**Hand-over note: supplier of machine-tending cells**

The customer equips small and mid-size machining shops from a catalogue. They want a mobile robot, a collaborative arm on a driverless base, that brings parts to a machine, loads it and drives on to the next. They expect to sell 100 a year.

**The work.** The first parts are clutch assemblies: 3.6 kg, 225 mm across and 62 mm high. They stand on a 130 mm foot, and have a 6 mm rim that starts 22 mm above it. The robot must carry four on board and a fifth in its gripper. Payload is 10 kg at the tool flange, gripper included. Shops own other tools, so the flange must be ISO 9409-1-50-4-M6. The arm must set a part on a fixture 1,000 mm above the floor and 1,000 mm beyond the robot's end. It must place within 0.5 mm, though the robot may park 10 mm off. Full load at full reach takes up to a quarter of a cycle.

**The shop.** Gangways and lifts allow 700 mm of width, 1,100 mm of length and 300 kg. It should travel at 1.2 m/s and cross 5 mm sills square on. Nobody will drill the floor for it. It should work two hours between charges and charge itself.

**People.** They share the gangways, so ISO 3691-4 applies. Near a dock, where the robot comes close to fixed things, touching its end must stop it before anything rigid presses on a person. A power cut must not let the arm drop. The arm works in coolant spray and needs IP54. The base stays outside the spray.

**Money.** Build cost should stay under €35,000, and special tooling under €60,000 in all. Processes and suppliers are open.

---

### What 10 kg at arm's length asks for

The shoulder axis is 968 mm above the floor. A held part's foot hangs 225 below the flange, and the last wrist axes cross 92 above it. For a fixture at 1,000 the wrist is therefore at 1,317, or 349 above the shoulder. Links of 612 and 572.3 then reach √(1,184² − 349²) = 1,132, and the wrist adds 115.7: 1,247 from the arm's axis.

Stretched level, the payload alone loads the shoulder with 10 × 9.81 × 1.3 = 128 N m. With the arm's own weight I estimate 240 N m. The whole robot is estimated at 240 kg. Ballast would soon use up the 300 kg, so stability has to come from the layout.

### Layout choices

| Question | Option | At the brief's limits | Result |
|---|---|---|---|
| Arm's place | Centre of the deck | 1,247 − 466 = 781 beyond the end | Too short |
| | 345 behind the centre | 1,247 − 121 = 1,126, and 620 of deck left for parts | Chosen |
| Running gear | Six wheels fixed to the chassis | A tyre over a dip hangs free and can't drive or brake | Rejected |
| | Sprung drive wheels | The body leans on its springs as the arm swings | Rejected |
| | Drive wheel and front castor on a rocker each side | Weight keeps both down, without springs | Chosen |
| Joints | One large size | Three large gears at the wrist add 7.9 kg at 1.2 m, or 93 N m: 333 at a shoulder with a peak of 330 | Rejected |
| | Three sizes of one design | Wrist gear 0.6 kg instead of 3.2 | Chosen |
| Reducer | Planetary, 5 arcmin of backlash | 1.9 mm at 1,300 | Misses 0.5 mm |
| | Strain wave, 100 to 1 | No comparable backlash | Chosen |

### Keeping tyres loaded and the body upright

Each rocker pivots 150 ahead of its drive axle and swings 3° each way. When driving forward, the castor's contact is 147 ahead of the pivot, so castor and tyre share the load almost evenly, an estimated 480 N each. At a friction of 0.6 the tyres give 2 × 480 × 0.6 = 576 N. That brakes 240 kg at 2.4 m/s²; the controller asks for 2. Two castors of 100 need about 475 N to climb 5 mm.

At 2 m/s² each wheel needs 240 N × 0.075 m = 18 N m, the drive's rated torque; its peak is 53. At 1,150°/s the 150 wheels run at 1.5 m/s.

Sideways, even with every castor trailing inward, the support is at least 162 from the centre line. 240 kg × 9.81 × 0.162 = 381 N m, against 240 from the arm. When its shoulder brake slips, 390 acts. This count leaves out the floor locks, which stand 252 from the centre line. A slip needs 390 / (240 × 9.81) = 0.166 m of support; with the locks bearing there is about 0.24 beside the robot's centre of gravity, but the case needs a test.

At a station two bought floor locks press down with 500 N each. They take up floor twist, and at a friction of 0.5 their soles, each 252 from the centre line, hold 2 × 500 × 0.5 × 0.252 = 126 N m of yaw. J1 is limited to its rated 137. With the arm out behind, its lever adds to that, and the braked tyres must hold the rest. The arm moves out only with both locks down.

### Six joints from one design

| Joint | Needs, N m | Rated / peak | Brake slips at |
|---|---|---|---|
| J1 | no weight to lift | 137 / 330 | 195 |
| J2 | 240 | 137 / 330 | 390 |
| J3 | 105 (estimate) | 67 / 150 | 195 |
| J4 to J6 | 10 × 9.81 × 0.3 = 29 | 35 / 56 | 98 |

J2 and J3 exceed their rated torque at full reach. At 75 % gear efficiency J2's motor gives 3.2 N m against a rated 2.4. For a quarter of the time its heating is (3.2/2.4)² × 0.25 = 0.44 of the continuous value. The controller allows such loads for a third of a cycle. At even speed that quarter alone loads J2's gear like a steady 240 × 0.25^(1/3) = 151 N m, above its rated 137. Its life must be worked out from the real cycle; if it falls short, J2 needs a larger gear, despite weight and cost.

The brake is a star wheel clamped by wave washers, at 98 N m of joint torque per washer. A sprung pin drops between its arms when power goes, and the slip limits the shock.

J1's crossed roller bearing takes the 240 N m of tilt as a 2.5 kN couple across its 96 race, which the gear maker must confirm. The upper tube is 108 × 3. At its bored ends the stress is 240,000 / 21,400 = 11 MPa. At the shoulder seam, 16 radial M4 screws carry at most 4 × 390 / (16 × 0.134) = 730 N each, when the brake slips.

Power, bus and camera lines run through a 12 bore in every joint, with plugs under each cap. The arm needs no outside cable.

### Holding the clutch assemblies

The gripper's 4.5 N m on a 15 pitch radius gives 300 N, or 150 N a jaw. Forked pads with 6.4 grooves hold the 6 rim from above and below, so the part doesn't hang on friction. I allow 4.6 kg for gripper and camera, which leaves 5.4 for the part. The camera finds the fixture after parking. Four nests on the deck centre the parts' feet.

### Seeing people from 188 mm

Two bought scanners look out of a slot, one at each end. At 188 high they cut a 95 chord from a lying 200 test cylinder. Their 275° fields meet 392 × tan 42.5° = 359 from the centre line, 54 outside the side covers.

Where the fields must be cut back, the base creeps at 0.2 m/s. The contact edge stands out 26 all round; 4 at the sides would switch, but leave nothing to stop in. After switching at 2 it has 23 left at the ends and 21 at the sides, where the cover screws' heads stand out 2; stopping takes 0.2 × 0.04 s + 0.2²/(2 × 2) = 18 mm. The edge's corners swing 538 from the middle of the axle, so in a turn there the safety controller holds each wheel to 0.2 × 245 / 538 = 0.09 m/s.

### Materials and processes at 100 a year

| Pieces | Material | Process, and what it asks |
|---|---|---|
| Chassis plates, rockers | S235, 6 to 15 | Laser-cut, welded; pivot bores reamed afterwards |
| Cabinet frame | S235 tube 30 × 30 × 2 | Sawn square, welded; 2.5 play at the skins |
| Covers, skins, doors | DC01, 1.5 | Laser-cut; all but the side covers bent or rolled |
| Top plate, deck | 6061, 10 and 8 | Laser-cut |
| Hood, tray, fan plates | 5052 sheet | Laser-cut, formed; hood and tray welded |
| Joint housings, elbow bend | A356 | Sand-cast, seats milled; die-casting tools would strain the tooling budget |
| Joint caps | PC-ABS | Moulded with 1° draft, 600 a year from three moulds |
| Motor cases, flanges, fittings, riser, foot | 6061 | Turned |
| Arm tubes | 6061 | Drawn, bored at the ends, bonded and dowelled |
| Rotor shafts, pivot pins | 42CrMo4 | Turned, seats ground |
| Brake stars | C45 | Laser-cut, hardened |
| Nests, cable duct | Acetal | Turned |
| Cable clamps, guard, stop plates, button cups | PA12 | Powder-printed, no tooling |
| Gripper plates; rack and pinion; pads | 6061; C45; 304 | Laser-cut, tool plate milled; teeth cut; laser-cut |
| Seam bands, cap gaskets | Nitrile rubber, as the oil in coolant swells EPDM | Cut from sleeve and foam |

Gears, motors, bearings, castors, wheel drives, battery, scanners and computers are bought.

### Assembly and service

Weld the chassis, then fit rockers, drives, locks and castors. Electronics, scanners and battery follow, then covers, hood and cabinet. Joints are built aside and joined from the foot outward while the cables are threaded; bands go on seam by seam, with sealant on the forearm's root seam instead, and caps and tool come last.

The battery slides out at one end and the base electronics at the other. Scanners come out downward, the one at the battery's end after the battery, and the doors lift off.

### Check against the brief

| Target | Verdict |
|---|---|
| 10 kg at the flange | Within peak torque (J2 240 of 330, J3 105 of 150); J2's gear life at a quarter duty to be worked out, then tested |
| 1,000 beyond the end, at 1,000 high | Met at the arm's end: 1,126 |
| Four parts and a fifth | Met: four nests, and 4.6 + 3.6 = 8.2 of 10 kg at the flange |
| Within 0.5 mm after parking 10 off | To be tested with the camera, after adding up the errors of joints, base and camera |
| Tool flange | Met: ISO 9409-1-50-4-M6 |
| 700 × 1,100 | Met: 610 + 2 × 26 = 662 by 932 over the contact edges, upper arm folded upright |
| 300 kg | 240 estimated, 258 with five parts; to be weighed |
| 1.2 m/s | Met: 1.5 |
| 5 mm sills | 475 N of 576 by calculation; to be tested |
| No floor drilling | Met: the locks only press. Whether they and the tyres hold J1's yaw has still to be worked out; if they don't, J1's limit must come down |
| Two hours, self-charging | 1,440 Wh × 0.9 / (350 W arm + 160 W other) = 2.5 h; to be tested. Charging contacts fitted; the station for them isn't in the model yet |
| ISO 3691-4 | To be tested, once the scanners' fields and each safety function's performance level are worked out |
| Stop on touch at the ends | By calculation, to be tested. Base: 18 of 23. Higher up, the stopped edge stands 26 − 2 − 18 = 6 out, and no fitting on the cabinet more than 5. That 1 hangs on the assumed 40 ms and 2 m/s²; if the measured stop is longer, the creep must be slower. On the skin's face the key would stand out 23, the push button 13 and the touchscreen 6, so key and button sit in cups 20 deep, and the screen lies behind the skin. The base may drive only with the upper arm upright: leaning back as drawn, the elbow reaches 483 from the middle, 17 beyond the untouched edge; upright it reaches 483 − 612 × sin 10.3° × cos 15° = 377, inside the body's 440 |
| Arm held in a power cut | J2 brake 390 against 240, but J2, J3 and J4 can each sink up to 60° / 100 = 0.6° before their pins catch, together (1,300 + 688 + 116) × 0.0105 = 22 mm at full reach; to be tested |
| IP54 arm | Gaskets under the caps and bands on nine of ten seams. The forearm's root seam has none: oil-resistant silicone sealant closes its gap and covers its 14 screws, and is renewed after service. The six turning gaps have only slide rings with 0.2 play, so lip seals must be added, or the gears' own shown to suffice; camera, gripper motor and tool controller must be ordered to IP54. To be tested |
| €35,000 and €60,000 | Not costed: the parts list and tooling must be priced before release; sheet, sawn tube, sand casting and printing serve it |

Weak spots, of which the first two stay open and I accept the others:
- The arm has no hard stops, only controller limits. These must be shown to be safety-rated, or stops added, as an overrun twists the cables.
- Contact on the arm is sensed from motor current alone. The arm controller must hold speed and force to limits found by measurement to ISO/TS 15066, which may lengthen the cycle.

- On a twisted floor the body can rock until the locks bear.
- The four large end sheets need their edges brushed by hand.

### The arm's contact limits: missed so far

For each part of the body that the arm can touch, the highest safe speed and force have still to be measured. The model that follows has no such limits. This holds up release: people share the gangways.

design.py (build123d, millimetres) builds the pieces and their assembly, and ends with product, the parts list, where each made piece names the folder of its shop programs. Its other words: bodies: what moves as one, the first standing still; joins: how the copies of a body hold; joints: a tree, each at 0 in the pose drawn; stops: copies that meet at the end of a range; couples: gears, screws, belts and cables; rolls: how it runs on the floor; cables: drawn only; order: each copy with the way it comes from, and how far; show: about six seconds of the product at work; along: threaded on before the wire is fixed; yearly: how many are made in a year; spec: the ratings, loads, sizes and flows of such a product; drives: what moves each axis; tools: tool points with their payload; tolerances: datums, sizes and fits that matter, by piece. Part 1 of 5:

FILE: design.py
"""Mobile manipulator: a six-axis collaborative arm on a cabinet and a differential-drive base."""
import math
from collections import defaultdict, namedtuple
from functools import cache
from types import SimpleNamespace

from build123d import *


# ---------------------------------------------------------------- body
LENGTH, WIDTH, CORNER = 880, 610, 60
SKIN, BEND_R, SEAM_GAP = 1.5, 1.5, 0.5
CORNER_X, CORNER_Y = LENGTH / 2 - CORNER, WIDTH / 2 - CORNER
EDGE_Z, EDGE_H, EDGE_W = 21, 20, 8  # contact edge; it reaches EDGE_W in under the body
# All round, the hollow edge switches after 2 and gives at least 21 more before it is level with anything rigid on the base. Where the scanners' fields are cut back, as at a dock,
# the base creeps at 0.2 m/s and stops in 18 (40 ms, then 2 m/s2)
EDGE_NOSE, EDGE_FACE, FLUSH = 26, 7, 1  # FLUSH: the most that a fitting stands out from the charging cover
FLOOR_Z, FLOOR_T, FLOOR_INSET = 25, 6, 4
SLOT_Z, CHASSIS_T = 178, 8  # floor of the scanner slot
FLOOR_TOP, CHASSIS_UNDER = FLOOR_Z + FLOOR_T, SLOT_Z - CHASSIS_T
WEB_H = CHASSIS_UNDER - FLOOR_TOP
WALL_X, WALL_T, WALL_WINDOW, BAY_Y = 238, 6, (90, 70), 107  # cross walls to each side of the electronics bay
BAY_POST, BAY_POST_Y = (8, 30), 140  # to each side of the battery bay
COVER_POST, POST_REBATE = (30, 15), (3, 11)  # the rebate clears the contact edge
COVER_Z = EDGE_Z + EDGE_H + SEAM_GAP
COVER_SCREW_Z, COVER_SCREW_X = (62, 158), 7.5
STRIP, STRIP_Z = (430, 14), 118  # light strip in each side cover
TAIL_LAMP, TAIL_BAR = (48, 112, 52), (7, 5)  # degrees round the corner, lower edge, height; the bar along its foot, and the bridge over that
CHARGE, CHARGE_Z, CHARGE_CUT, CHARGE_DEPTH = (22, 106), 98, (16, 76), 14
CHARGE_CONTACT, CHARGE_CONTACT_Z = (12, 30, 4), (19, -19)
PORT, PORT_AT, RELEASE_AT = (50, 56), (-153, 105), (-51, 107)
HOOD_Z, HOOD_T, TOP_PLATE_Z, TOP_PLATE_T = 228, 3, 311, 10
# Posts and liner stay out of both scanners' 275 degree fields, which meet 54 mm outside the side covers: less than a leg's width
POST_D, POST_X, POST_Y, SIDE_POST_Y, LINER_X = 30, 245, 95, 240, 90
POST_H = TOP_PLATE_Z - HOOD_T - SLOT_Z
LINER_GAP, LINER_H, LINER_SEAL = 6, POST_H - 4, (10, 6)  # it stands clear of the posts' 4 mm fillets, and foam under the hood presses it down
DUCT_AT, DUCT_D = (-100, 0), 70  # cable way from base to cabinet
# Each scanner hangs head down on a bracket that comes up through the deck, and is changed from below. Its plane cuts 95 of a lying test piece of 200 (ISO 3691-4)
SCANNER_X, SCANNER_D, SCAN_Z = 392, 68, 188
SCANNER = SimpleNamespace(window=20, cap=7, body=58, plug=(18, 20, 14), holes=(36, 20), holes_z=30)  # heights from the scan plane
SCANNER_BRACKET = SimpleNamespace(t=4, w=50, h=48, front=40, side=49, screws=(40, 84))
DECK_WINDOW, DECK_WINDOW_X = (300, 200), -60
CASTOR_X, CASTOR_Y, CASTOR_WELL, BOGIE_WELL = 335, 200, 180, 186
CASTOR = SimpleNamespace(d=100, w=32, h=128, plate=(85, 100, 3), holes=(60, 80), trail=38, hub=44, axle=10, t=2.5, race=64, race_h=10)
WHEEL_D, WHEEL_W, WHEEL_Y, HUB_D, HUB_WEB = 150, 50, 245, 120, 8
WHEEL_WELL = (166, 116, 220)  # length, width, middle across
# Each rocker is a bogie with a drive wheel at one end and a front castor at the other, so weight keeps both tyres down, with 480 N each. The pivot lies so far forward that
# the tyres slide before the body can nose over it: that takes 4 m/s2 and a friction of 0.9. At the stops the contact edge still clears the floor
ROCKER_Y, ROCKER_T, ROCKER_SWING, ROCKER_EYE, ROCKER_RING, HORN_X, CASTOR_PAD_T = CASTOR_Y, 15, 3, 30, 48, (-10, 5), 10
PIVOT_X, PIVOT_Z, PIVOT_D, BUSH_D, BUSH_L, BUSH_FLANGE, CHEEK, CHEEK_PLAY = 150, 64, 25, 32, 20, 3.5, (50, 8), 0.5
BOSS = SimpleNamespace(d=46, neck=40, l=80, inboard=20)  # welded through the rocker
PIVOT_Y, CHEEK_Y = ROCKER_Y - BOSS.inboard + BOSS.l / 2, BOSS.l / 2 + BUSH_FLANGE + CHEEK_PLAY
# Before the arm works, a floor lock on each cross wall comes down until it bears 500 N. Both so take up a twist of the floor, and with the tyres they hold the arm's yaw
LOCK = SimpleNamespace(body=(70, 60, 118), z=46, head=24, motor=(42, 70), motor_x=58, ram=(40, 108), pad=(50, 8), lift=32, stroke=40, holes=(32, 88))
LOCK_X, LOCK_Y = LOCK.body[0] / 2 - WALL_X, 252
SERVO = SimpleNamespace(pilot=64, flange=86, flange_t=10, pcd=78, out=47, out_pcd=31.5, out_pilot=40, gear=58, side=60, motor=118)
BATTERY, BATTERY_X, BATTERY_FOOT = (350, 190, 116), 211, (24, 3)  # it slides out behind the charging cover
BATTERY_GUIDE = SimpleNamespace(l=354, h=25, t=3, play=1, flare=42, angle=15)
RUNNER, RUNNER_Y = (380, 20, 12), 80
BATTERY_Z = FLOOR_TOP + RUNNER[2]
FLOOR_CAMERA_X = -60
# The base's electronics stand on a plate that draws out behind the plain cover
UNIT_PLATE, UNIT_PLATE_X, UNIT_PLATE_SCREW_Y = (335, 200, 5), -257.5, 20
UNIT_Z = FLOOR_TOP + UNIT_PLATE[2]

CABINET_Z, CABINET_FLOOR_T, DECK_Z, DECK_T = 373, 4, 774, 8
CABINET_TOP, DECK_TOP = CABINET_Z + CABINET_FLOOR_T, DECK_Z + DECK_T
FRAME_PLAY = 2.5  # over the skins and beside the doors, for the welded frame's tolerance
SKIN_H = DECK_Z - CABINET_TOP - SEAM_GAP - FRAME_PLAY
SPACER_D, SPACER_H = 44, CABINET_Z - TOP_PLATE_Z - TOP_PLATE_T
TUBE, TUBE_WALL, RAIL_L, RAIL_Y = 30, 2, 840, 265  # frame
SEAM_X, SKIN_FLANGE, SKIN_SCREW_Z = 298, 52, (450, 700)
UPRIGHT_X, ARM_UPRIGHT = SEAM_X - TUBE / 2, (-405, 150)
ARM_PLATE, ARM_PLATE_X = (174, 15), -345
DOOR_W, DOOR_FLANGE, DOOR_PIN = 2 * (SEAM_X - FRAME_PLAY), 22, (200, 290)
DOOR_GAP, DOOR_DOWEL = 4, (6, 12)  # the gap over a door leaves it 3.4 to tilt in, for a frame welded to +-2 and the powder; its pins stand higher than the gap
DOOR_H = DECK_Z - CABINET_TOP - DOOR_GAP
DOOR_SEAL, VENT_SEAL = (560, 12, 4), (8, 3)  # the door shuts against both
DOOR_PAD = (20, 12, DOOR_GAP + 2)  # two on the upper flange keep the door from rattling under the deck
LATCH, LATCH_X, LATCH_Z, LATCH_RIM, LATCH_BOLT = (98, 124), 194, 673, 7, 10
VENT_Z, VENT_PITCH, VENT_COLUMNS, VENT_HOLES = 491, (24, 14), 19, (8, 7.5, 7, 6, 5, 3.5)  # holes shrink row by row from the middle
SCREEN, SCREEN_AT, SCREEN_GLASS, SCREEN_CUT = (268, 180, 6), (-31, 665), (226, 142), (236, 150)
SCREEN_SCREWS = (252, 164)
BUTTON_Y, BUTTON_Z, BUTTON_HOLE = 148, (722, 600), 22.3
BUTTON_CUP = SimpleNamespace(bore=46, d=50, rim=58, rim_t=1.5, depth=20, floor=2.5)  # keeps key and push button behind the stopped contact edge
HATCH, HATCH_Y, HATCH_Z, HATCH_SCREW = (106, 106, 4), (-166, 190), 513, 45
NAME_PLATE, NAME_PLATE_AT = (166, 108, 1), (4, 498)
STOP_Z, STOP_PLATE, STOP_CUP, STOP_SCREW = 716, (50, 64, 2.5), (46, 30), (35, 18)  # plate: wings, height, wall
CORNER_LAMP = (84, 396, 42)  # degrees round the corner, lower edge, height
SWITCH_AT, SWITCH_D, SWITCH_NECK = (-332, -175), 72, 44
ANTENNA, ANTENNA_AT = SimpleNamespace(d=54, h=24, stud=(16, 18), nut=(24, 5), way=36), (-305, 190)  # on the deck, behind the tray
DECK_SCREWS = [(-400, 213), (-400, -213), *[(x, s * RAIL_Y) for x in (-130, 130, 380) for s in (1, -1)]]
TRAY_L, TRAY_H, TRAY_T = 620, 76, 3
TRAY_X = (LENGTH - TRAY_L) / 2
NEST_PITCH, NEST_D, NEST_BORE, NEST_SEAT, NEST_H, NEST_SCREW = (296, 260), 180, 96, 24, 34, 57
WORK = SimpleNamespace(d=225, h=62, foot=130, dish=200, dish_h=22, flange_t=6, lugs=12)
FAN, FAN_PITCH, FAN_GUARD_T = (120, 25), 105, 6
FAN_PLATE, FAN_PLATE_Z, FAN_PLATE_SCREW = (470, 186, 21.5), 390, (215, 398)  # a pan behind all the vents of a door: its fan moves outside air only
BACK_PLATE, BACK_PLATE_AT, DIN_Z, DIN_L = (420, 300, 30, 2), (40, 70), 600, 400
# Bought boxes: length, width, height, and where they stand
WHEEL_DRIVE, WHEEL_DRIVE_AT = (90, 70, 40), [(-147, 45), (-147, -45)]
BASE_COMPUTER, BASE_COMPUTER_AT = (120, 110, 55), [(-278, -43)]
CONVERTER, CONVERTER_AT = (120, 80, 40), [(-278, 56)]
CONTROLLER, CONTROLLER_AT = (400, 150, 165), [(0, 152)]
VISION_PC, VISION_PC_AT = (220, 150, 75), [(110, -110)]
EAR = 12
# Modules on the rail: width, height, depth, place along it
TERMINALS, CONTACTOR, FUSES, SAFETY, ROUTER = (80, 70, 50), (45, 85, 90), (54, 80, 66), (68, 100, 110), (40, 105, 90)
TERMINALS_X, CONTACTOR_X, FUSES_X, SAFETY_X, ROUTER_X = -105, (-25, 30), 83, 147, 205

# ---------------------------------------------------------------- arm
ARM_X, RISER_H, RISER_BORE, RISER_PCD = -345, 59, 110, 150
RISER_PIN, RISER_PIN_DEPTH = (8, 30), 11  # two dowels through the deck into the arm plate
FOOT_D, FOOT_PCD, FOOT_T, FOOT_BORE = 190, 170, 12, 100  # four 8.5 holes and two 8 mm pins on the 170 circle
FOOT_CONE, FOOT_RECESS, FOOT_BOLT_ANGLE = 14, 16, 45  # the foot's cone has a recess for each bolt's head
SHOULDER_H, UPPER_ARM, FOREARM, WRIST_STEP, FLANGE_STEP = 127.3, 612, 572.3, 115.7, 92.2
UPPER_OFFSET, FORE_OFFSET = 176, 48.2  # the tubes' distances beside J1
POSE = SimpleNamespace(base=15, upper=100.3, fore=-32.2, wrist=2, tool=135)
SEAM, SLIDE_GAP, SLIDE_T, RUN_GAP, SPIGOT, WEB = 3, 1.2, 1, 0.2, 11, 6  # a seam, from housing to housing
BAND_W, BAND_T, BRANCH_STEP, SEAM_SCREW_AT = 10, 1.5, 3, 5.5
FIT, SEAM_FIT = 0.04, 0.08  # play of pilots and of the seams' spigots, on the diameter
CAP_DRAFT, CAP_RIBS, CAP_RIB_T, CAP_RECESS, CAP_WASHER_T = 1, 4, 1.7, 7.4, 0.5
CAP_WALL, GASKET_T, GASKET_GAP, BLEND, CAST_R = 2.5, 2, 1.35, 4, 2
BEARING, BEARING_AT, BEARING_FLOAT = (25, 37, 7), 2.8, 0.4  # 6805; the front one floats in its seat, on a wave washer
SHAFT_BORE, WAVE_SEAT, PILOT_H, CASE_END = 18, 28, 1.8, 8.5
WAVE_KEY = SimpleNamespace(w=3, shaft=1.8, hub=1.4)  # DIN 6885 A, and the keyways' depths
WAVE_CLIP = SimpleNamespace(groove=26.6, t=1.5, w=1.6)  # DIN 471, 28
GUIDE_D, GUIDE_BORE, GUIDE_SEAT, GUIDE_STOCK, GUIDE_BEARING = 15, 12, 5, 16, (15, 21, 4)  # cable tube, and the 6702 that carries its encoder end
CABLE_BUSH = SimpleNamespace(bore=10, l=8, flange=15, flange_t=1.5, slit=0.6)  # one in each end of a cable tube
O_RING = 40  # inside the output's bolt circle
LIP_SEAL, PARTITION_AT, PARTITION_T, PARTITION_HUB, SEAL_STOP = (30, 37, 4), 0.5, 1.5, 42, 0.8  # between gear and motor
CASE_DOWEL, TUBE_DOWEL = (3, 8, 1.8), (4, 6)  # the case's dowel: diameter, length, proud of the ledge
# The outputs' diamond pins: the shank is a step thinner than the head; land is a share of the head's diameter
DIAMOND = SimpleNamespace(head_l=6, shank_l=5.5, step=1, press=0.03, play=0.03, land=0.25, flank=30, position=0.03)
# Behind the motor case, heights above its end face
STAR_Z, STAR_T, STAR_ROOT, STAR_TIP, STAR_ARMS, SHIM_T = 7.4, 2, 35, 49, 6, 0.5
# Each nested wave washer presses 255 N, 1.3 below its free height; the grooves' and clips' tolerances change that by 15 %
BRAKE_WAVE = SimpleNamespace(bore=25.4, d=34, t=0.6, free=2.6, fitted=1.3)
J1_WAVES = 2  # J1 holds no weight: its brake slips before the parked base would, and a shim stands for the other washers
BEARING_WAVE = SimpleNamespace(bore=32, d=36.6, t=0.4, free=2.4, fitted=BEARING_AT - PILOT_H)
WAVE_COUNT, WAVE_BITE = 3, 0.1  # wave washers are drawn as fitted, and this far into what they press on
CLIP_T, CLIP_GROOVE, GROOVE_W = 1.2, 23.9, 1.3  # DIN 471, 25
LOWER_CLIP_Z = STAR_Z - SHIM_T - CLIP_T  # both clips lie on their grooves' outer flanks, where the washers press them
ROTOR_SPACER = SimpleNamespace(bore=25.1, d=28, l=CASE_END - BEARING[2] + LOWER_CLIP_Z)  # from the rear bearing's inner ring to the lower clip
DISC_Z, SHAFT_END, BOARD_Z, BOARD_T, MAGNET_Z, GUIDE_END = 14.5, 17, 20, 1.6, 23.2, 31.5
BOARD_D, BOARD_BORE, BOARD_FLAT, STANDOFF_R, STANDOFF_ANGLES = 74, 17, 32, 30, (60, 180, 300)
# The brake's coil stands over the star's rim, through a notch in the board. The board gives it 48 V for 50 ms (3 N across the open gap; 1.5 N hot, on a low battery)
# and then holds it at 6 V; its spring presses the 6 g pin with 0.4 to 0.6 N
SOLENOID = SimpleNamespace(d=13, l=24, spigot=(6, 5), flange=1.5, guide=8, yoke=(7, 20), wall=2.5, plunger=15)
SOLENOID_R, SOLENOID_ANGLE, SOLENOID_EARS, BOARD_NOTCH = 29, 120, (26, 28), SOLENOID.d + 2  # ears: radius, degrees to each side
BRAKE_PIN_D, BRAKE_HEAD, BRAKE_HEAD_Z = 5, (14, 2.5), STAR_Z - 0.3  # the head's height when it has fallen in
LEAD_ANGLE, LEAD_R, LEAD_SLOT = 240, 29, (16, 6)  # the slot passes the motor's plug
POWER_PLUGS, BUS_PLUGS, PLUG_H = [(0, 26), (19, 11)], [(22, 20), (19, -11)], 8  # toward the cable tube, toward the branch
POWER_PINS, MOTOR_PINS = (5, 1.9), (4.2, 1.8)  # pitch, hole
BRAKE_STROKE, BRAKE_PLUG_ANGLE, READER_R, MAGNET_R = 3, 152, 19, 12.5
BRAKE_HEAD_TOP = BRAKE_HEAD_Z + BRAKE_STROKE + BRAKE_HEAD[1]


class Size:
    """One size of joint or seam. Depths run inward from the housing's output face; waves counts the brake's wave washers."""

    def __init__(self, **sizes):
        vars(self).update(sizes)
        if "gear" in sizes:
            self.neck = self.d - BRANCH_STEP
            self.stack_at = self.gear_l + PARTITION_AT + PARTITION_T + 1.5 + self.winding
            self.case_floor = self.stack_at + self.stack + self.winding + 1.5
            self.case_end = self.case_floor + CASE_END
            self.post_foot = self.case_end + (BOARD_Z + BOARD_T if self.post_r == STANDOFF_R else 0)
            self.post_top = self.post_foot + self.post_h
            self.upper_clip_z = STAR_Z + STAR_T + BRAKE_WAVE.fitted + (self.waves - 1) * BRAKE_WAVE.t + SHIM_T


SHOULDER = Size(
    name="Shoulder", d=150, front=85, branch=88, top=82, lid=59.5, slant=12, wall=5, edge=5, socket=134, seam_m=4, seam_l=12, seam_n=16,
    gear=32, gear_d=140, gear_flange=(6, 18), gear_pcd=129, gear_m=5, gear_screw=25, gear_body=112, gear_l=60, teeth_d=81.3, teeth_w=14, key_l=12,
    out_d=96, out_pcd=74, out_m=6, out_n=8, out_screw=16, waves=4, case_d=117, case_tail=108, ledge=(22, 34),
    motor_d=100, stack=15, winding=6, air_d=75, rotor_bore=62, lead_r=39.5, post_r=49, post_h=60)
ELBOW = Size(
    name="Elbow", d=118, front=61, branch=70, top=65, lid=47, slant=12, wall=5, edge=4, socket=103, seam_m=4, seam_l=12, seam_n=10,
    gear=25, gear_d=110, gear_flange=(5, 14), gear_pcd=101, gear_m=4, gear_screw=20, gear_body=87, gear_l=43, teeth_d=63.5, teeth_w=10, key_l=8,
    out_d=74, out_pcd=58, out_m=5, out_n=8, out_screw=14, waves=2, case_d=92, case_tail=92, ledge=(17, 27),
    motor_d=85, stack=13, winding=5.5, air_d=63, rotor_bore=51, lead_r=34, post_r=41, post_h=35)
WRIST = Size(
    name="Wrist", d=90, front=56, branch=56.7, top=56, lid=30, slant=20, wall=4.5, edge=7, socket=76, seam_m=3, seam_l=10, seam_n=8,
    gear=20, gear_d=83, gear_flange=(4, 12), gear_pcd=76, gear_m=3, gear_screw=16, gear_body=64, gear_l=34, teeth_d=50.8, teeth_w=7.5, key_l=6,
    out_d=59, out_pcd=51, out_m=4, out_n=6, out_screw=12, waves=1, case_d=68, case_tail=68, ledge=(14, 22),
    motor_d=60, stack=10, winding=4.5, air_d=43, rotor_bore=33, lead_r=24.5, post_r=STANDOFF_R, post_h=18)
SIZES = [SHOULDER, SHOULDER, ELBOW, WRIST, WRIST, WRIST]
GEAR_SCREWS, RATIO = 8, 100
THICK_SHIM_T = (SHOULDER.waves - J1_WAVES) * BRAKE_WAVE.t
BEND = Size(neck=102, socket=91, seam_m=4, seam_l=12, seam_n=14, branch=71)  # the forearm's end of the elbow bend
BEND_RISE, BEND_THROAT, BEND_WALL = UPPER_OFFSET - FORE_OFFSET - ELBOW.front - SEAM, 2.8, 4.8
UPPER_TUBE, FORE_TUBE, BOND_L, BOND_GAP = (108, 3), (85, 2.5), 25, 0.2
BOND_SKIM = 0.5  # bored from the wall at both ends of a tube: more than the drawn bore strays
# End fittings: the seam that they enter, their tube, and the collar's diameter and length
UPPER_ROOT, UPPER_END = (SHOULDER, UPPER_TUBE, 149, 5), (ELBOW, UPPER_TUBE, 114, 3)
FORE_ROOT, FORE_END = (BEND, FORE_TUBE, 106, 14), (WRIST, FORE_TUBE, 87, 2)
UPPER_TUBE_L = UPPER_ARM - SHOULDER.branch - UPPER_ROOT[3] - ELBOW.branch - UPPER_END[3]
FORE_TUBE_L = FOREARM - BEND.branch - FORE_ROOT[3] - WRIST.branch - FORE_END[3]
CLAMP_W, CLAMP_T, LOOP_D, LOOP_AT, CLAMP_SLIT = 17, 9, 50, 82, 3
UPPER_CLAMPS, FORE_CLAMPS = (195, 440), (170, 405)  # from the joint at the tube's root
TOOL_FLANGE_L = FLANGE_STEP - WRIST.front - SEAM
ISO_FLANGE = SimpleNamespace(d=63, pcd=50, recess=31.5, pin=6, depth=6.2)  # ISO 9409-1-50-4-M6; depth is the recess's and the pilot's
TOOL_SOCKET_Z, TOOL_SOCKET_ANGLE, TOOL_SOCKET_PITCH, TOOL_PLUG_L = 16.5, -120, 1, 35  # M8 x 1, IEC 61076-2-104; its plug passes beside the tool controller
TOOL_CUP_Z, TOOL_SUPPLY, TOOL_SUPPLY_SCREW = 11, (32, 24, 9), 21  # the floor inside the tool flange, and the converter on it

# ---------------------------------------------------------------- tool, from the flange's face downward
TOOL_PLATE, TOOL_PLATE_Y, TOOL_PLATE_R = (72, 158, 10), -33, 3
CHEEK_PLATE, CHEEK_PLATE_X, CHEEK_SCREW_Y, CHEEK_NOTCH = (88, 120, 8), 30, 37, (36, 5)
HEAD = (164, 144, 8)
HEAD_TOP = -TOOL_PLATE[2] - CHEEK_PLATE[1]
HEAD_UNDER = HEAD_TOP - HEAD[2]
GRIP_MOTOR, GRIP_GEAR_L, GRIP_MOTOR_HOLES, GRIP_SHAFT = (42, 58, 102), 34, (31, 31), 8
GRIP_PLUG, GRIP_PLUG_Z = (12, 34), 44
GUIDE_RAIL = SimpleNamespace(l=HEAD[0], w=12, h=8, y=55, top=13, pitch=25, block=(34.7, 27), holes=(15, 20), thread=3.5)  # miniature rail, size 12
JAW, JAW_STROKE, CARRIAGE_X = (80, 144, 25, 5), 20, 44.5  # angle: leg, length, height, wall
JAW_SPARE = 25  # a shut jaw stays a finger's width (ISO 13854) from the head plate and from the pinion's guard
JAW_NOTCH_Y, JAW_NOTCH_R = 41, 6
JAW_WINDOWS = [(0, 13, 12), *[(s * y, z, d) for s in (1, -1) for y, z, d in ((10, 20.5, 4), (54, 15, 12))]]  # across, height, diameter
JAW_X, JAW_Z = HEAD[0] / 2 + JAW_SPARE + JAW[3], HEAD_UNDER - GUIDE_RAIL.top - JAW[3]
MODULE, PINION_TEETH, GEAR_W, BACKLASH = 1.5, 20, 10, 0.1
PITCH_R = MODULE * PINION_TEETH / 2
RACK, RACK_START, RACK_TEETH, RACK_SCREWS = (133, 14), -33, 10, (66, 92)
FINGER_W, FINGER_T, FINGER_SCREW_Z = 16, 8, (-137, -148)
FINGER_LINE = [(28, -137), (28, -174), (68, -208), (94, -187)]  # root, knee, pad, toe
PAD_D, PAD_T, PAD_SCREW_Z = 20, 8, 4.5
# Each pad is a fork round the workpiece's rim. Heights from the finger's eye, reaches from the finger
PAD_SEAT, PAD_GROOVE, PAD_FOOT, PAD_TOP, PAD_LIP, PAD_PRONG = 5, 6.4, -9, 16, 24, 34
GUARD, GUARD_WALL, GUARD_SCREW_Y = (44, 78, 16), 2, 34  # over the pinion
CAMERA, CAMERA_TOP, CAMERA_BRACKET, CAMERA_SCREWS = (100, 55, 100), -12, (72, 110, 6), (50, 60)
IO_BOX, IO_BOX_Y, IO_BOX_SCREW = (46, 40, 40), -86, 16

# ---------------------------------------------------------------- common features
PITCH = {3: 0.5, 4: 0.7, 5: 0.8, 6: 1, 8: 1.25, 10: 1.5}
CLEAR = {3: 3.4, 4: 4.5, 5: 5.5, 6: 6.6, 8: 9, 10: 11}
CAP_HEAD = {3: (5.5, 2.5), 4: (7, 3), 5: (8.5, 4), 6: (10, 5), 8: (13, 6), 10: (16, 8)}  # head, key
SINK_HEAD, SINK_BELOW = 2.24, 0.3
EDGE_BREAK = 0.3  # milled at 45 degrees on the open cut edges of the plates, rims, doors and flat covers that can't be tumbled; not drawn
UP, DOWN, EAST, WEST, NORTH, SOUTH = (0, 0, 1), (0, 0, -1), (1, 0, 0), (-1, 0, 0), (0, 1, 0), (0, -1, 0)
ON_FLOOR, HANGING = (Align.CENTER, Align.CENTER, Align.MIN), (Align.CENTER, Align.CENTER, Align.MAX)
Drilled = namedtuple("Drilled", "at along d depth kind blind sink bore pitch", defaults=("plain", False, 0, None, None))


def clear(at, along, m, depth, bore=None):
    return Drilled(at, along, CLEAR[m], depth, bore=bore)


def sunk(at, along, m, depth):
    return Drilled(at, along, CLEAR[m], depth, sink=SINK_HEAD * m + 2 * SINK_BELOW)


def tapped(at, along, m, depth, blind=False, pitch=None):
    return Drilled(at, along, m, depth, "tap", blind, pitch=pitch or PITCH[m])


def reamed(at, along, d, depth, blind=False):
    return Drilled(at, along, d, depth, "ream", blind)


def drill(holes):
    """Cuts the holes from the part that is being built. A blind thread has its core hole three pitches deeper."""
    tools = []
    for h in holes:
        mouth = Plane(h.at, z_dir=h.along)
        tools.append(Solid.make_cylinder(h.d / 2, h.depth, mouth))
        if h.kind == "tap" and h.blind:
            tools.append(Solid.make_cylinder((h.d - h.pitch) / 2, 3 * h.pitch, mouth.offset(h.depth)))
        if h.sink:
            tools.append(Solid.make_cone(h.sink / 2 + 1, h.d / 2, (h.sink - h.d) / 2 + 1, mouth.offset(-1)))
        if h.bore:
            tools.append(Solid.make_cylinder(h.bore[0] / 2, h.bore[1], mouth))
    add(tools, mode=Mode.SUBTRACT)


def polar(r, angle, z=0):
    return (r * math.cos(math.radians(angle)), r * math.sin(math.radians(angle)), z)


def circle(d, count, z=0, start=0):
    return [polar(d / 2, start + 360 * k / count, z) for k in range(count)]


def grid(dx, dy, z=0, x=0, y=0):
    return [(x + sx * dx / 2, y + sy * dy / 2, z) for sx in (1, -1) for sy in (1, -1)]


def broken(profile):
    """The corners (r, z) of a turned profile; a third number is the chamfer at that corner."""
    out = []
    for k, p in enumerate(profile):
        if len(p) == 2:
            out.append(p)
            continue
        for q in (profile[k - 1], profile[(k + 1) % len(profile)]):
            share = p[2] / math.dist(p[:2], q[:2])
            out.append((p[0] + (q[0] - p[0]) * share, p[1] + (q[1] - p[1]) * share))
    return out


def section(profile, plane=Plane.XZ):
    """The half section of a turned shape, to be revolved."""
    return Face(Wire.make_polygon([plane.from_local_coords(p) for p in broken(profile)]))


def ring(bore, d, z0, z1):
    return [(bore / 2, z0), (d / 2, z0), (d / 2, z1), (bore / 2, z1)]


def turned(profile, holes=()):
    with BuildPart() as part:
        revolve(section(profile), Axis.Z)
        if holes:
            drill(holes)
    return part.part


def outline(inset=0, length=LENGTH):
    """The body's rounded plan, so much smaller all round."""
    with BuildSketch() as plan:
        RectangleRounded(length - 2 * inset, WIDTH - 2 * inset, CORNER - inset)
    return plan.sketch


def corner_arc(r0, r1, angle, z0, z1):
    """A stretch of a rounded corner about the origin, even to both sides of +x."""
    return Solid.revolve(section(ring(2 * r0, 2 * r1, z0, z1), Plane.XZ.rotated((0, 0, -angle / 2))), angle, Axis.Z)


def corner(sx, sy, z=0):
    """The axis of one of the body's corners, with x pointing out through it."""
    return Pos(sx * CORNER_X, sy * CORNER_Y, z) * Rot(0, 0, math.degrees(math.atan2(sy, sx)))


def frame(origin, x, z):
    return Location(Plane(origin, x_dir=x, z_dir=z))


def point(place, p=(0, 0, 0)):
    return tuple((place * Pos(*p)).position)


def heading(place, v=UP):
    return tuple(Vector(point(place, v)) - place.position)


# ================================================================ standard parts
def hex_socket(key, top, depth):
    corners = [Vector(p) for p in circle(key / math.cos(math.pi / 6), 6, top)]
    extrude(Face(Wire.make_polygon(corners)), depth, dir=DOWN, mode=Mode.SUBTRACT)


@cache
def make_cap_screw(m, length):  # ISO 4762
    head, key = CAP_HEAD[m]
    with BuildPart() as screw:
        revolve(section([(0, -length), (m / 2, -length, 0.12 * m), (m / 2, 0), (head / 2, 0), (head / 2, m, 0.1 * m), (0, m)]), Axis.Z)
        hex_socket(key, m, 0.55 * m)
    return screw.part


@cache
def make_sunk_screw(m, length):  # ISO 10642
    head = SINK_HEAD * m
    with BuildPart() as screw:
        revolve(section([(0, -length), (m / 2, -length, 0.1 * m), (m / 2, (m - head) / 2), (head / 2, 0), (0, 0)]), Axis.Z)
        hex_socket(CAP_HEAD[m][1] * 0.8, 0, 0.4 * m)
    return screw.part


@cache
def make_button_screw(m, length):  # ISO 7380
    with BuildPart() as screw:
        revolve(section([(0, -length), (m / 2, -length, 0.12 * m), (m / 2, 0), (0.95 * m, 0), (0.95 * m, 0.08 * m), (0.75 * m, 0.36 * m), (0.39 * m, 0.55 * m), (0, 0.55 * m)]), Axis.Z)
        hex_socket(0.62 * m, 0.55 * m, 0.35 * m)
    return screw.part


@cache
def make_dowel(d, length):  # ISO 2338
    return turned([(0, 0), (d / 2, 0, 0.5), (d / 2, length, 0.5), (0, length)])


@cache
def make_diamond_pin(d):
    """A round shank under z = 0, and a head that is ground away but for two lands, which face along y."""
    shank, head, land = (d - DIAMOND.step + DIAMOND.press) / 2, (d - DIAMOND.play) / 2, DIAMOND.land * d / 2
    shoulder = math.sqrt(head ** 2 - land ** 2)
    waist = land + shoulder * math.tan(math.radians(DIAMOND.flank))
    with BuildPart() as pin:
        revolve(section([(0, -DIAMOND.shank_l), (shank, -DIAMOND.shank_l, 0.5), (shank, 0), (head, 0), (head, DIAMOND.head_l, 0.5), (0, DIAMOND.head_l)]), Axis.Z)
        with BuildSketch():
            Polygon((waist, 0), (land, shoulder), (d, shoulder), (d, -shoulder), (land, -shoulder), align=None)
            mirror(about=Plane.YZ)
        extrude(amount=DIAMOND.head_l, dir=UP, mode=Mode.SUBTRACT)
    return pin.part


@cache
def make_set_screw(m, length):  # ISO 4026
    with BuildPart() as screw:
        revolve(section([(0, -length), (m / 2, -length, 0.12 * m), (m / 2, 0), (0, 0)]), Axis.Z)
        hex_socket(m / 2, 0, 0.5 * m)
    return screw.part


CLINCH_SHANK, RIVET_NUT_HOLE, RIVET_NUT_HEAD = 5.4, 6, 7


@cache
def make_rivet_nut():  # M4, flush; the collar that folds behind the wall is left out
    r = RIVET_NUT_HOLE / 2
    return turned([(2, -10), (r, -10, 0.4), (r, r - RIVET_NUT_HEAD / 2), (RIVET_NUT_HEAD / 2, 0), (2.35, 0), (2.35, -5.5), (2, -5.5)])


@cache
def make_clinch_nut():  # M4
    return turned([(2, -0.9), (CLINCH_SHANK / 2, -0.9), (CLINCH_SHANK / 2, 0), (3.95, 0), (3.95, 2), (2, 2)])


STUD_L = 5


@cache
def make_standoff(height):  # M3, male and female
    with BuildPart() as post:
        with BuildSketch():
            RegularPolygon(2.75, 6, major_radius=False)
        extrude(amount=height)
        Cylinder(1.5, STUD_L, align=HANGING)
        with Locations((0, 0, height)):
            Hole(1.5, 8)
    return post.part


@cache
def make_circlip(groove, thickness):  # DIN 471
    inner = groove / 2
    with BuildPart() as clip:
        with BuildSketch():
            with Locations((0, 0.6)):
                Circle(inner + 2.4)
            with Locations((-4.1, -inner - 1.2), (4.1, -inner - 1.2)):
                RectangleRounded(4, 5.4, 1)
                Circle(1, mode=Mode.SUBTRACT)
            Circle(inner, mode=Mode.SUBTRACT)
            Rectangle(4.2, 2 * inner, align=(Align.CENTER, Align.MAX), mode=Mode.SUBTRACT)
        extrude(amount=thickness)
    return clip.part


@cache
def make_key(length):  # DIN 6885 A
    with BuildPart() as key:
        with BuildSketch():
            SlotOverall(length, WAVE_KEY.w)
        extrude(amount=WAVE_KEY.w)
    return key.part


@cache
def make_ring(bore, d, height):  # shims, washers, bearing rings
    return turned(ring(bore, d, 0, height))


def wave_washer(w):
    """A wave washer whose troughs stand on z = 0."""
    low, rise, steps = -WAVE_BITE, w.fitted - w.t + 2 * WAVE_BITE, 8 * WAVE_COUNT
    lift = lambda k: low + rise * (1 - math.cos(2 * math.pi * WAVE_COUNT * k / steps)) / 2
    rims = [Edge.make_spline([Vector(polar(d / 2, 360 * k / steps, lift(k))) for k in range(steps)], periodic=True) for d in (w.bore, w.d)]
    with BuildPart() as washer:
        add(Solid.extrude(Face.make_surface_from_curves(*rims), (0, 0, w.t)))
    return washer.part


@cache
def make_brake_wave_washer():
    return wave_washer(BRAKE_WAVE)


@cache
def make_bearing_wave_washer():
    return wave_washer(BEARING_WAVE)


@cache
def make_lip_seal():  # its lip faces the gear, and is drawn 0.1 into the shaft
    lip, r, width = LIP_SEAL[0] / 2 - 0.1, LIP_SEAL[1] / 2, LIP_SEAL[2]
    return turned([(r - 1, 0), (r, 0, 0.3), (r, width), (lip + 1.2, width), (lip, 1), (lip + 0.8, 0.6), (lip + 1.8, width - 1), (r - 1, width - 1)])


@cache
def make_o_ring(bore):
    with BuildPart() as seal:
        Torus(bore / 2 + 0.75, 0.75)
    return seal.part


# ================================================================ joints
def seam_angles(j):
    """One screw stands out of step, so a seam goes together in one position only; the countersunk heads centre it there."""
    return [(k + (0.5 if k else 0.25)) * 360 / j.seam_n for k in range(j.seam_n)]


def socket_holes(j, mouth, d=None):
    """Countersunk holes round a socket; mouth has z pointing out of it."""
    d = d or j.neck - 2 * BAND_T
    return [sunk(point(mouth, polar(d / 2, a, -SEAM_SCREW_AT)), heading(mouth, polar(-1, a)), j.seam_m, (d - j.socket) / 2 + 0.5) for a in seam_angles(j)]


def spigot_holes(j, shoulder):
    return [tapped(polar(j.socket / 2, a, shoulder - SEAM_SCREW_AT), polar(-1, a), j.seam_m, rim_wall(j) + 0.5) for a in seam_angles(j)]


def rim_wall(j):
    return 2 * j.seam_m + 1


def branch_mouth(j):
    return frame((j.branch, 0, 0), UP, EAST)


def cap_plane(j, lift=0):
    return Plane(Pos(0, 0, j.lid) * Rot(0, -j.slant, 0)).offset(lift)


def case_dowel_at(j, depth):
    """The dowel that turns the motor case, and the board's flat with it, toward the branch."""
    return polar(j.gear_pcd / 2, 180, depth)


def housing_holes(j):
    ledge, (d, length, proud) = j.ledge[0] - j.front, CASE_DOWEL
    return [*[tapped(p, UP, j.gear_m, j.ledge[1] - j.ledge[0] + CAST_R) for p in circle(j.gear_pcd, GEAR_SCREWS, ledge, 22.5)], reamed(case_dowel_at(j, ledge), UP, d, length - proud + 0.5, True)]


def housing_body(j, stock=0):
    """The outside: barrel and branch with a blend between them, cut off at the cap's slant."""
    with BuildPart() as body:
        with Locations((0, 0, -j.front - stock - BLEND)):
            Cylinder(j.d / 2, j.front + j.top + 20, align=ON_FLOOR)
        with Locations(Plane.YZ):
            Cylinder(j.neck / 2, j.branch + stock, align=ON_FLOOR)
        fillet([e for e in body.edges() if e.geom_type not in (GeomType.CIRCLE, GeomType.LINE)], BLEND)
        split(bisect_by=cap_plane(j, stock), keep=Keep.BOTTOM)
        split(bisect_by=Plane.XY.offset(-j.front - stock))
    return body.part


def housing_room(j, stock=0, past=1):
    """The inside: gear seat, ledge, motor room and the way into the branch."""
    r, way, low = j.d / 2 - j.wall, j.neck / 2 - j.wall, -j.front
    seat, ledge, floor = j.gear_d / 2 - stock, (j.case_d + 1) / 2 - stock, j.branch - SPIGOT - 1
    with BuildPart() as room:
        revolve(section([(0, 0), (way, 0), (way, floor - 6), (j.socket / 2 - 2.5, floor - 2), (j.socket / 2 - 2.5, j.branch + past), (0, j.branch + past)],
                        Plane((0, 0, 0), x_dir=NORTH, z_dir=DOWN)), Axis.X)
        with Locations((0, 0, low + j.ledge[1])):
            Cylinder(j.d / 2 - 0.5, j.front, align=HANGING, mode=Mode.SUBTRACT)
        half = section([(0, low - past), (seat, low - past), (seat, low + j.ledge[0] - stock), (ledge, low + j.ledge[0] - stock), (ledge, low + j.ledge[1]),
                        (r, low + j.ledge[1]), (r, j.top + past), (0, j.top + past)])
        cast_corners = [(r, 0, low + j.ledge[1]), (seat, 0, low + j.ledge[0] - stock)][:2 if stock else 1]
        revolve(half.fillet_2d(CAST_R, [half.vertices().sort_by_distance(p)[0] for p in cast_corners]), Axis.Z)
    return room.part


def machine_socket(j, mouth):
    """A seam's socket with its lead-in, and the rebate for the band."""
    side = Plane(mouth * Location(Plane.XZ))
    depth, r = SPIGOT + 1, j.socket / 2
    revolve(section([(0, 0), (r + 0.5, 0), (r, -0.5), (r, -depth), (0, -depth)], side), Axis(point(mouth), heading(mouth)), mode=Mode.SUBTRACT)
    revolve(section(ring(j.neck - 2 * BAND_T, j.neck + 12, -BAND_W, 0), side), Axis(point(mouth), heading(mouth)), mode=Mode.SUBTRACT)


@cache
def make_housing(j):
    body, room = housing_body(j), housing_room(j)
    with BuildPart() as housing:
        add(body)
        add(room, mode=Mode.SUBTRACT)
        with Locations((0, 0, -j.front)):
            Cone(j.gear_d / 2 + 0.5, j.gear_d / 2, 0.5, align=ON_FLOOR, mode=Mode.SUBTRACT)  # lead-in for the gear
        machine_socket(j, branch_mouth(j))
        drill(housing_holes(j) + socket_holes(j, branch_mouth(j)))
    return housing.part


def cap_body(j, wall=0):
    """The cap's outside, with draft and a round edge; with wall, the room in it. Both run on below the rim."""
    lowest, lean = j.lid - j.d / 2 * math.tan(math.radians(j.slant)) + GASKET_GAP, math.tan(math.radians(CAP_DRAFT))
    radius = lambda z: j.d / 2 - wall - (z - lowest) * lean
    with BuildPart() as body:
        revolve(section([(0, 0), (radius(0), 0), (radius(j.top - wall), j.top - wall), (0, j.top - wall)]), Axis.Z)
        fillet(body.edges().sort_by(Axis.Z)[-1], j.edge - wall)
    return body.part


def cap_room(j):
    return cap_body(j, CAP_WALL)


def cap_inside(j):
    """Bosses that stand on the posts, and ribs whose tips centre the cap in the housing."""
    lip, post, roof = j.d / 2 - j.wall - 0.8, j.post_top - j.front, j.top - CAP_WALL + 0.5
    skin, web = cap_body(j, 1), cap_body(j, 1).split(cap_plane(j, GASKET_GAP))
    with BuildPart() as ribs:
        with BuildSketch(Plane.XY.offset(roof)):
            with PolarLocations(lip - 1.5, CAP_RIBS, 180 / CAP_RIBS):
                Rectangle(j.wall + 4, CAP_RIB_T, align=(Align.MIN, Align.CENTER))
        extrude(amount=-0.95 * roof, taper=0.55)
        split(bisect_by=cap_plane(j, -2))
        add(web.fuse(skin & Solid.make_cylinder(lip, j.top)), mode=Mode.INTERSECT)
    return [*ribs.solids(), *[Solid.make_cone(5.6, 5.8, roof - post, Plane(polar(j.post_r, a, post))) for a in STANDOFF_ANGLES]]


def cap_holes(j):
    """The screws' holes, each under a recess with draft."""
    foot = j.post_top - j.front
    floor = foot + CAP_WALL
    mouth = CAP_RECESS / 2 + (j.top - floor) * math.tan(math.radians(CAP_DRAFT))
    hole = turned([(0, foot), (CLEAR[3] / 2, foot), (CLEAR[3] / 2, floor), (CAP_RECESS / 2, floor), (mouth, j.top), (0, j.top)])
    return [hole.solid().moved(Pos(polar(j.post_r, a))) for a in STANDOFF_ANGLES]


@cache
def make_cap(j):
    body, room, inside, holes = cap_body(j), cap_room(j), cap_inside(j), cap_holes(j)
    with BuildPart() as cap:
        add(body)
        add(room, mode=Mode.SUBTRACT)
        split(bisect_by=cap_plane(j, GASKET_GAP))
        add(inside)
        add(holes, mode=Mode.SUBTRACT)
    return cap.part


@cache
def make_gasket(j):
    stretch = 1 / math.cos(math.radians(j.slant))
    with BuildPart() as gasket:
        with BuildSketch():
            for r, mode in ((j.d / 2 - 0.5, Mode.ADD), (j.d / 2 - j.wall, Mode.SUBTRACT)):
                Ellipse(r * stretch, r, mode=mode)
        extrude(amount=GASKET_T)
    return gasket.part


def band_profile(j):
    return ring(j.neck - 2 * BAND_T, j.d - 1, 0, BAND_W)


@cache
def make_band(j):
    return turned(band_profile(j))


@cache
def make_slide_ring(j):
    with BuildPart() as slide:
        with BuildSketch():
            Circle(j.d / 2 - 0.5)
            Circle(j.gear_d / 2 - 0.9, mode=Mode.SUBTRACT)
        extrude(amount=SLIDE_T)
    return slide.part


def output_flange_profile(j):
    spigot, rim, web, seat = (j.socket - SEAM_FIT) / 2, j.socket / 2 - rim_wall(j), -RUN_GAP - WEB, (GUIDE_D + FIT) / 2
    pilot, step = (BEARING[1] - FIT) / 2, j.gear_d / 2 - 1
    mouth = GUIDE_BORE / 2 + 0.5
    return [(mouth, web, 0.3), (rim, web), (rim, -SEAM - SPIGOT, 0.3), (spigot, -SEAM - SPIGOT, 0.8), (spigot, -SEAM), (j.d / 2 - 0.5, -SEAM), (j.d / 2 - 0.5, -SLIDE_GAP),
            (step, -SLIDE_GAP), (step, -RUN_GAP), (pilot, -RUN_GAP), (pilot, PILOT_H, 0.3), (pilot - 2, PILOT_H), (pilot - 2, PILOT_H - 1), (seat, PILOT_H - 1, 0.3), (seat, -GUIDE_SEAT), (mouth, -GUIDE_SEAT)]


def dowel_angles(j):
    return [180 / j.out_n, 180 / j.out_n + 180]


def output_dowels(j):
    """Two diamond pins between the screws carry the output's torque with them. Their lands bear along the bolt circle only, so the pilot alone centres the flange."""
    return [polar(j.out_pcd / 2, a, -RUN_GAP) for a in dowel_angles(j)]


def output_flange_tolerances(j):
    """The pins' holes are placed from the face and the pilot."""
    return {"general": "ISO 2768-mK", "datums": [polar(j.out_d / 2, 0, -RUN_GAP), polar((BEARING[1] - FIT) / 2, 0, PILOT_H / 2)],
            "features": [{"at": (x, y, z - WEB / 2), "size": "H7", "position": DIAMOND.position} for x, y, z in output_dowels(j)]}


def output_flange_holes(j):
    return [*[clear(p, DOWN, j.out_m, WEB) for p in circle(j.out_pcd, j.out_n, -RUN_GAP)], *[reamed(p, DOWN, j.out_m - DIAMOND.step, WEB) for p in output_dowels(j)], *spigot_holes(j, -SEAM)]


@cache
def make_output_flange(j):
    return turned(output_flange_profile(j), output_flange_holes(j))


def guide_length(j):
    return GUIDE_SEAT + j.case_end + GUIDE_END


def cable_tube_profile(j):
    """Turned at both ends: for the output flange's seat, and for the bearing and the magnet ring."""
    bore, seat, journal, body, length = GUIDE_BORE / 2, GUIDE_D / 2, GUIDE_D / 2 - 0.01, GUIDE_STOCK / 2, guide_length(j)
    front, rear = GUIDE_SEAT + PILOT_H, GUIDE_SEAT + j.case_end + SHAFT_END - GUIDE_BEARING[2] - 1
    return [(bore, 0, 0.4), (seat, 0, 0.3), (seat, front), (body, front), (body, rear), (journal, rear), (journal, length, 0.3), (bore, length, 0.4)]


@cache
def make_cable_tube(j):
    return turned(cable_tube_profile(j))


@cache
def make_cable_bush():
    """Slit, to go round the wires once their plugs are through; its round mouth keeps them off the tube's lip."""
    b, r = CABLE_BUSH, GUIDE_BORE / 2 + 0.02
    with BuildPart() as bush:
        revolve(section([(b.bore / 2, -b.flange_t), (b.flange / 2, -b.flange_t), (b.flange / 2, 0), (r, 0), (r, b.l, 0.3), (b.bore / 2, b.l, 0.3)]), Axis.Z)
        fillet(bush.edges().group_by(Axis.Z)[0].sort_by(SortBy.RADIUS)[0], b.flange_t)
        Box(b.flange, b.slit, 3 * b.l, align=(Align.MAX, Align.CENTER, Align.CENTER), mode=Mode.SUBTRACT)
    return bush.part


def partition_profile(j):
    """A wall between the greased gear and the motor; its hub holds the lip seal."""
    rim, hub, seal, stop = j.gear_body / 2, PARTITION_HUB / 2, LIP_SEAL[1] / 2, SEAL_STOP + LIP_SEAL[2]
    return [(seal - 2, 0), (rim, 0), (rim, PARTITION_T), (hub, PARTITION_T), (hub, stop), (seal, stop, 0.3), (seal, SEAL_STOP), (seal - 2, SEAL_STOP)]


@cache
def make_partition(j):
    return turned(partition_profile(j))

def motor_case_profile(j):
    front, seat, stator, bearing = j.gear_flange[1], j.gear_body / 2 + FIT / 2, j.motor_d / 2 + 0.025, BEARING[1] / 2 + 0.011
    wall = j.gear_l + PARTITION_AT + PARTITION_T
    tail = [(j.case_d / 2, wall + 2.5), (j.case_tail / 2, wall + 2.5 + (j.case_d - j.case_tail) / 2)] if j.case_tail < j.case_d else []
    return [(seat, front, 0.4), (j.gear_d / 2 - 0.3, front), (j.gear_d / 2 - 0.3, j.ledge[0], 0.5), (j.case_d / 2, j.ledge[0]), *tail, (j.case_tail / 2, j.case_end, 0.8),
            (bearing - 1.8, j.case_end), (bearing - 1.8, j.case_floor + BEARING[2]), (bearing, j.case_floor + BEARING[2]), (bearing, j.case_floor, 0.4), (stator - 1.4, j.case_floor),
            (stator - 1.4, j.stack_at + j.stack), (stator, j.stack_at + j.stack), (stator, wall, 0.4), (seat, wall)]


SOLENOID_AT = Vector(polar(SOLENOID_R, SOLENOID_ANGLE))
SOLENOID_SCREWS = [Vector(polar(SOLENOID_EARS[0], SOLENOID_ANGLE + s * SOLENOID_EARS[1])) for s in (1, -1)]


def motor_case_holes(j):
    posts = [tapped(polar(r, a, j.case_end), DOWN, 3, STUD_L + 0.5, True) for r in sorted({STANDOFF_R, j.post_r}) for a in STANDOFF_ANGLES]
    flange = j.ledge[0] - j.gear_flange[1]
    return [*[clear(p, UP, j.gear_m, flange) for p in circle(j.gear_pcd, GEAR_SCREWS, j.gear_flange[1], 22.5)], Drilled(case_dowel_at(j, j.gear_flange[1]), UP, CASE_DOWEL[0] + 0.1, flange), *posts,
            reamed((SOLENOID_AT.X, SOLENOID_AT.Y, j.case_end), DOWN, SOLENOID.spigot[0], SOLENOID.spigot[1] + 0.4, True), *[tapped((p.X, p.Y, j.case_end), DOWN, 3, CASE_END) for p in SOLENOID_SCREWS]]


@cache
def make_motor_case(j):
    with BuildPart() as case:
        revolve(section(motor_case_profile(j)), Axis.Z)
        with BuildSketch(Plane.XY.offset(j.case_end)):
            with Locations(polar(j.lead_r, LEAD_ANGLE)):
                SlotOverall(*LEAD_SLOT, LEAD_ANGLE + 90)
        extrude(amount=-CASE_END, mode=Mode.SUBTRACT)
        drill(motor_case_holes(j))
    return case.part


JOURNAL, WAVE_FIT = BEARING[0] + 0.01, WAVE_SEAT - 0.02  # ground: k5 for the bearings; the wave generator slips on, over a key and behind a circlip


def rotor_shaft_profile(j, stock=0):
    """stock is left on the three seats and on the seal's land for grinding."""
    journal, land, end, rotor, bore = JOURNAL / 2 + stock, LIP_SEAL[0] / 2 + stock, BEARING[0] / 2 - 0.02, j.rotor_bore / 2 - 0.03, SHAFT_BORE / 2
    wave, first, start, stop, top = WAVE_FIT / 2, j.gear_l - j.teeth_w, j.stack_at - 1, j.stack_at + j.stack + 1, j.case_end + SHAFT_END
    grooves = [p for z in (j.case_end + LOWER_CLIP_Z, j.case_end + j.upper_clip_z + CLIP_T - GROOVE_W) for p in ((end, z), (CLIP_GROOVE / 2, z), (CLIP_GROOVE / 2, z + GROOVE_W), (end, z + GROOVE_W))]
    pocket, root = GUIDE_BEARING[1] / 2 + 0.011, WAVE_CLIP.groove / 2
    return [(bore, BEARING_AT), (journal, BEARING_AT, 0.5 + stock), (journal, BEARING_AT + BEARING[2]), (wave - 0.3, BEARING_AT + BEARING[2]), (wave - 0.3, first - 6), (wave + stock, first - 5 + stock / 0.3),
            (wave + stock, first - WAVE_CLIP.w), (root, first - WAVE_CLIP.w), (root, first), (wave + stock, first), (wave + stock, j.gear_l),
            (land, j.gear_l, 0.4 + stock), (land, start - 1), (rotor + 1.5, start - 1), (rotor + 1.5, start), (rotor, start), (rotor, stop, 0.5), (14, stop), (14, j.case_floor),
            (journal, j.case_floor), (journal, j.case_end - 1), (end, j.case_end), *grooves, (end, top, 0.4), (pocket, top, 0.3), (pocket, top - GUIDE_BEARING[2]), (bore, top - GUIDE_BEARING[2])]


def key_seat(j):
    """The floor of the shaft's keyway, with x along the shaft."""
    return Plane((WAVE_SEAT / 2 - WAVE_KEY.shaft, 0, j.gear_l - j.teeth_w / 2), x_dir=UP, z_dir=EAST)


@cache
def make_rotor_shaft(j):
    with BuildPart() as shaft:
        revolve(section(rotor_shaft_profile(j)), Axis.Z)
        with BuildSketch(key_seat(j)):
            SlotOverall(j.key_l, WAVE_KEY.w)
        extrude(amount=WAVE_KEY.w, mode=Mode.SUBTRACT)
    return shaft.part


ROTOR_SPACER_PROFILE = [(ROTOR_SPACER.bore / 2, 0, 0.2), (ROTOR_SPACER.d / 2, 0, 0.2), (ROTOR_SPACER.d / 2, ROTOR_SPACER.l, 0.2), (ROTOR_SPACER.bore / 2, ROTOR_SPACER.l, 0.2)]


@cache
def make_rotor_spacer():
    """With the shaft's shoulder it holds the rear bearing against the wave generator's thrust, both ways."""
    return turned(ROTOR_SPACER_PROFILE)


@cache
def make_brake_star():
    with BuildPart() as star:
        with BuildSketch() as flat:
            Circle(STAR_ROOT / 2)
            with PolarLocations(STAR_ROOT / 2, STAR_ARMS, 30):
                RectangleRounded(STAR_TIP - STAR_ROOT, 5, 1.5)
            Circle(BEARING[0] / 2 + 0.08, mode=Mode.SUBTRACT)
        extrude(amount=STAR_T)
    return star.part


@cache
def make_drive_board():
    with BuildPart() as board:
        with BuildSketch():
            Circle(BOARD_D / 2)
            with Locations((BOARD_FLAT, 0)):
                Rectangle(BOARD_D, BOARD_D, align=(Align.MIN, Align.CENTER), mode=Mode.SUBTRACT)  # the cables pass here
            Circle(BOARD_BORE / 2, mode=Mode.SUBTRACT)
            with Locations(polar(BOARD_D / 2, SOLENOID_ANGLE)):
                SlotCenterToCenter(BOARD_D - 2 * SOLENOID_R, BOARD_NOTCH, SOLENOID_ANGLE, mode=Mode.SUBTRACT)  # round the brake's coil
            with Locations(*[polar(STANDOFF_R, a) for a in STANDOFF_ANGLES]):
                Circle(1.6, mode=Mode.SUBTRACT)
            for place, angle, count, (pitch, d) in ((POWER_PLUGS[0], 0, 2, POWER_PINS), (POWER_PLUGS[1], 90, 2, POWER_PINS), (polar(LEAD_R, LEAD_ANGLE), LEAD_ANGLE + 90, 3, MOTOR_PINS)):
                with Locations(Pos(place) * Rot(0, 0, angle)), GridLocations(pitch, 0, count, 1):
                    Circle(d / 2, mode=Mode.SUBTRACT)
        extrude(amount=BOARD_T)
    return board.part


# The bought strain wave unit: its fine teeth are smooth faces and its rollers one ring
def gear_race(j, play):
    r, z = j.out_d / 2 + 0.1, (j.gear_flange[0] + j.gear_flange[1]) / 2 - 1
    size = 0.045 * j.out_d + play
    return section([(r - size, z), (r, z - size), (r + size, z), (r, z + size)])


@cache
def make_circular_spline(j):
    (front, back), inner, teeth = j.gear_flange, j.out_d / 2 + 0.1, j.teeth_d / 2 + 0.05
    with BuildPart() as spline:
        revolve(section([(inner, 1), (j.case_d / 2, 1), (j.case_d / 2, front), ((j.gear_d - FIT) / 2, front), ((j.gear_d - FIT) / 2, back, 0.5), (j.gear_body / 2, back), (j.gear_body / 2, j.gear_l, 0.5),
                         (teeth, j.gear_l), (teeth, j.gear_l - j.teeth_w), (teeth + 2, j.gear_l - j.teeth_w), (teeth + 2, back), (inner, back)]), Axis.Z)
        revolve(gear_race(j, 0.05), Axis.Z, mode=Mode.SUBTRACT)
        drill([clear(p, UP, j.gear_m, back - front) for p in circle(j.gear_pcd, GEAR_SCREWS, front, 22.5)])
    return spline.part


def output_threads(j):
    return [tapped(p, UP, j.out_m, j.out_screw - WEB + 1) for p in circle(j.out_pcd, j.out_n, -RUN_GAP)]


@cache
def make_output_ring(j):
    bearing, back, seal, floor = BEARING[1] / 2, j.gear_flange[1] - 0.5, O_RING / 2 + 0.75, BEARING_AT + BEARING[2] + BEARING_FLOAT
    with BuildPart() as inner:
        revolve(section([(bearing, -RUN_GAP, 0.3), (seal - 1, -RUN_GAP), (seal - 1, 0.95), (seal + 1, 0.95), (seal + 1, -RUN_GAP), (j.out_d / 2, -RUN_GAP), (j.out_d / 2, back),
                         (bearing - 2, back), (bearing - 2, floor), (bearing, floor)]), Axis.Z)
        revolve(gear_race(j, 0), Axis.Z)
        drill(output_threads(j) + [reamed(p, UP, j.out_m, DIAMOND.head_l + 0.5, True) for p in output_dowels(j)])
    return inner.part


@cache
def make_flexspline(j):
    r, t, low, boss = j.teeth_d / 2, 0.8, j.gear_flange[1] - 0.5, 0.36 * j.teeth_d
    return turned([(15, low), (boss, low), (boss, low + 1), (r - 0.3, low + 1, 2), (r - 0.3, j.gear_l - j.teeth_w - 1), (r, j.gear_l - j.teeth_w), (r, j.gear_l), (r - 0.3 - t, j.gear_l),
                   (r - 0.3 - t, low + 1 + t, 1.5), (boss, low + 1 + t), (boss, low + 4), (15, low + 4)])


@cache
def make_wave_generator(j):
    r, track, ball = j.teeth_d / 2 - 1.15, 0.41 * j.teeth_d, 0.07 * j.teeth_d
    with BuildPart() as plug:
        revolve(section(ring(WAVE_SEAT, 2 * r, j.gear_l - j.teeth_w, j.gear_l)), Axis.Z)
        revolve(section(ring(2 * track - 0.8 * ball, 2 * track + 0.8 * ball, j.gear_l - j.teeth_w / 4, j.gear_l)), Axis.Z, mode=Mode.SUBTRACT)  # between the races
        Box(WAVE_SEAT / 2 + WAVE_KEY.hub, WAVE_KEY.w + 0.02, j.gear_l, align=(Align.MIN, Align.CENTER, Align.MIN), mode=Mode.SUBTRACT)  # keyway
    return plug.part


@cache
def make_stator(j):
    with BuildPart() as stack:
        revolve(section(ring(j.air_d, j.motor_d, 0, j.stack)), Axis.Z)
        with PolarLocations(j.air_d / 2, 18):
            Box(3, 1.5, j.stack, align=ON_FLOOR, mode=Mode.SUBTRACT)  # slot mouths
    return stack.part


@cache
def make_winding(j):
    return turned([(j.air_d / 2 + 1, 0), (j.motor_d / 2 - 2.2, 0), (j.motor_d / 2 - 2.2, j.winding, 1), (j.air_d / 2 + 1, j.winding, 1)])


@cache
def make_rotor(j):
    with BuildPart() as rotor:
        revolve(section(ring(j.rotor_bore, j.air_d - 1.2, 0, j.stack + 2)), Axis.Z)
        with PolarLocations(j.air_d / 2 - 0.6, 20):
            Box(3, 1, j.stack + 2, align=ON_FLOOR, mode=Mode.SUBTRACT)  # between the magnets
    return rotor.part
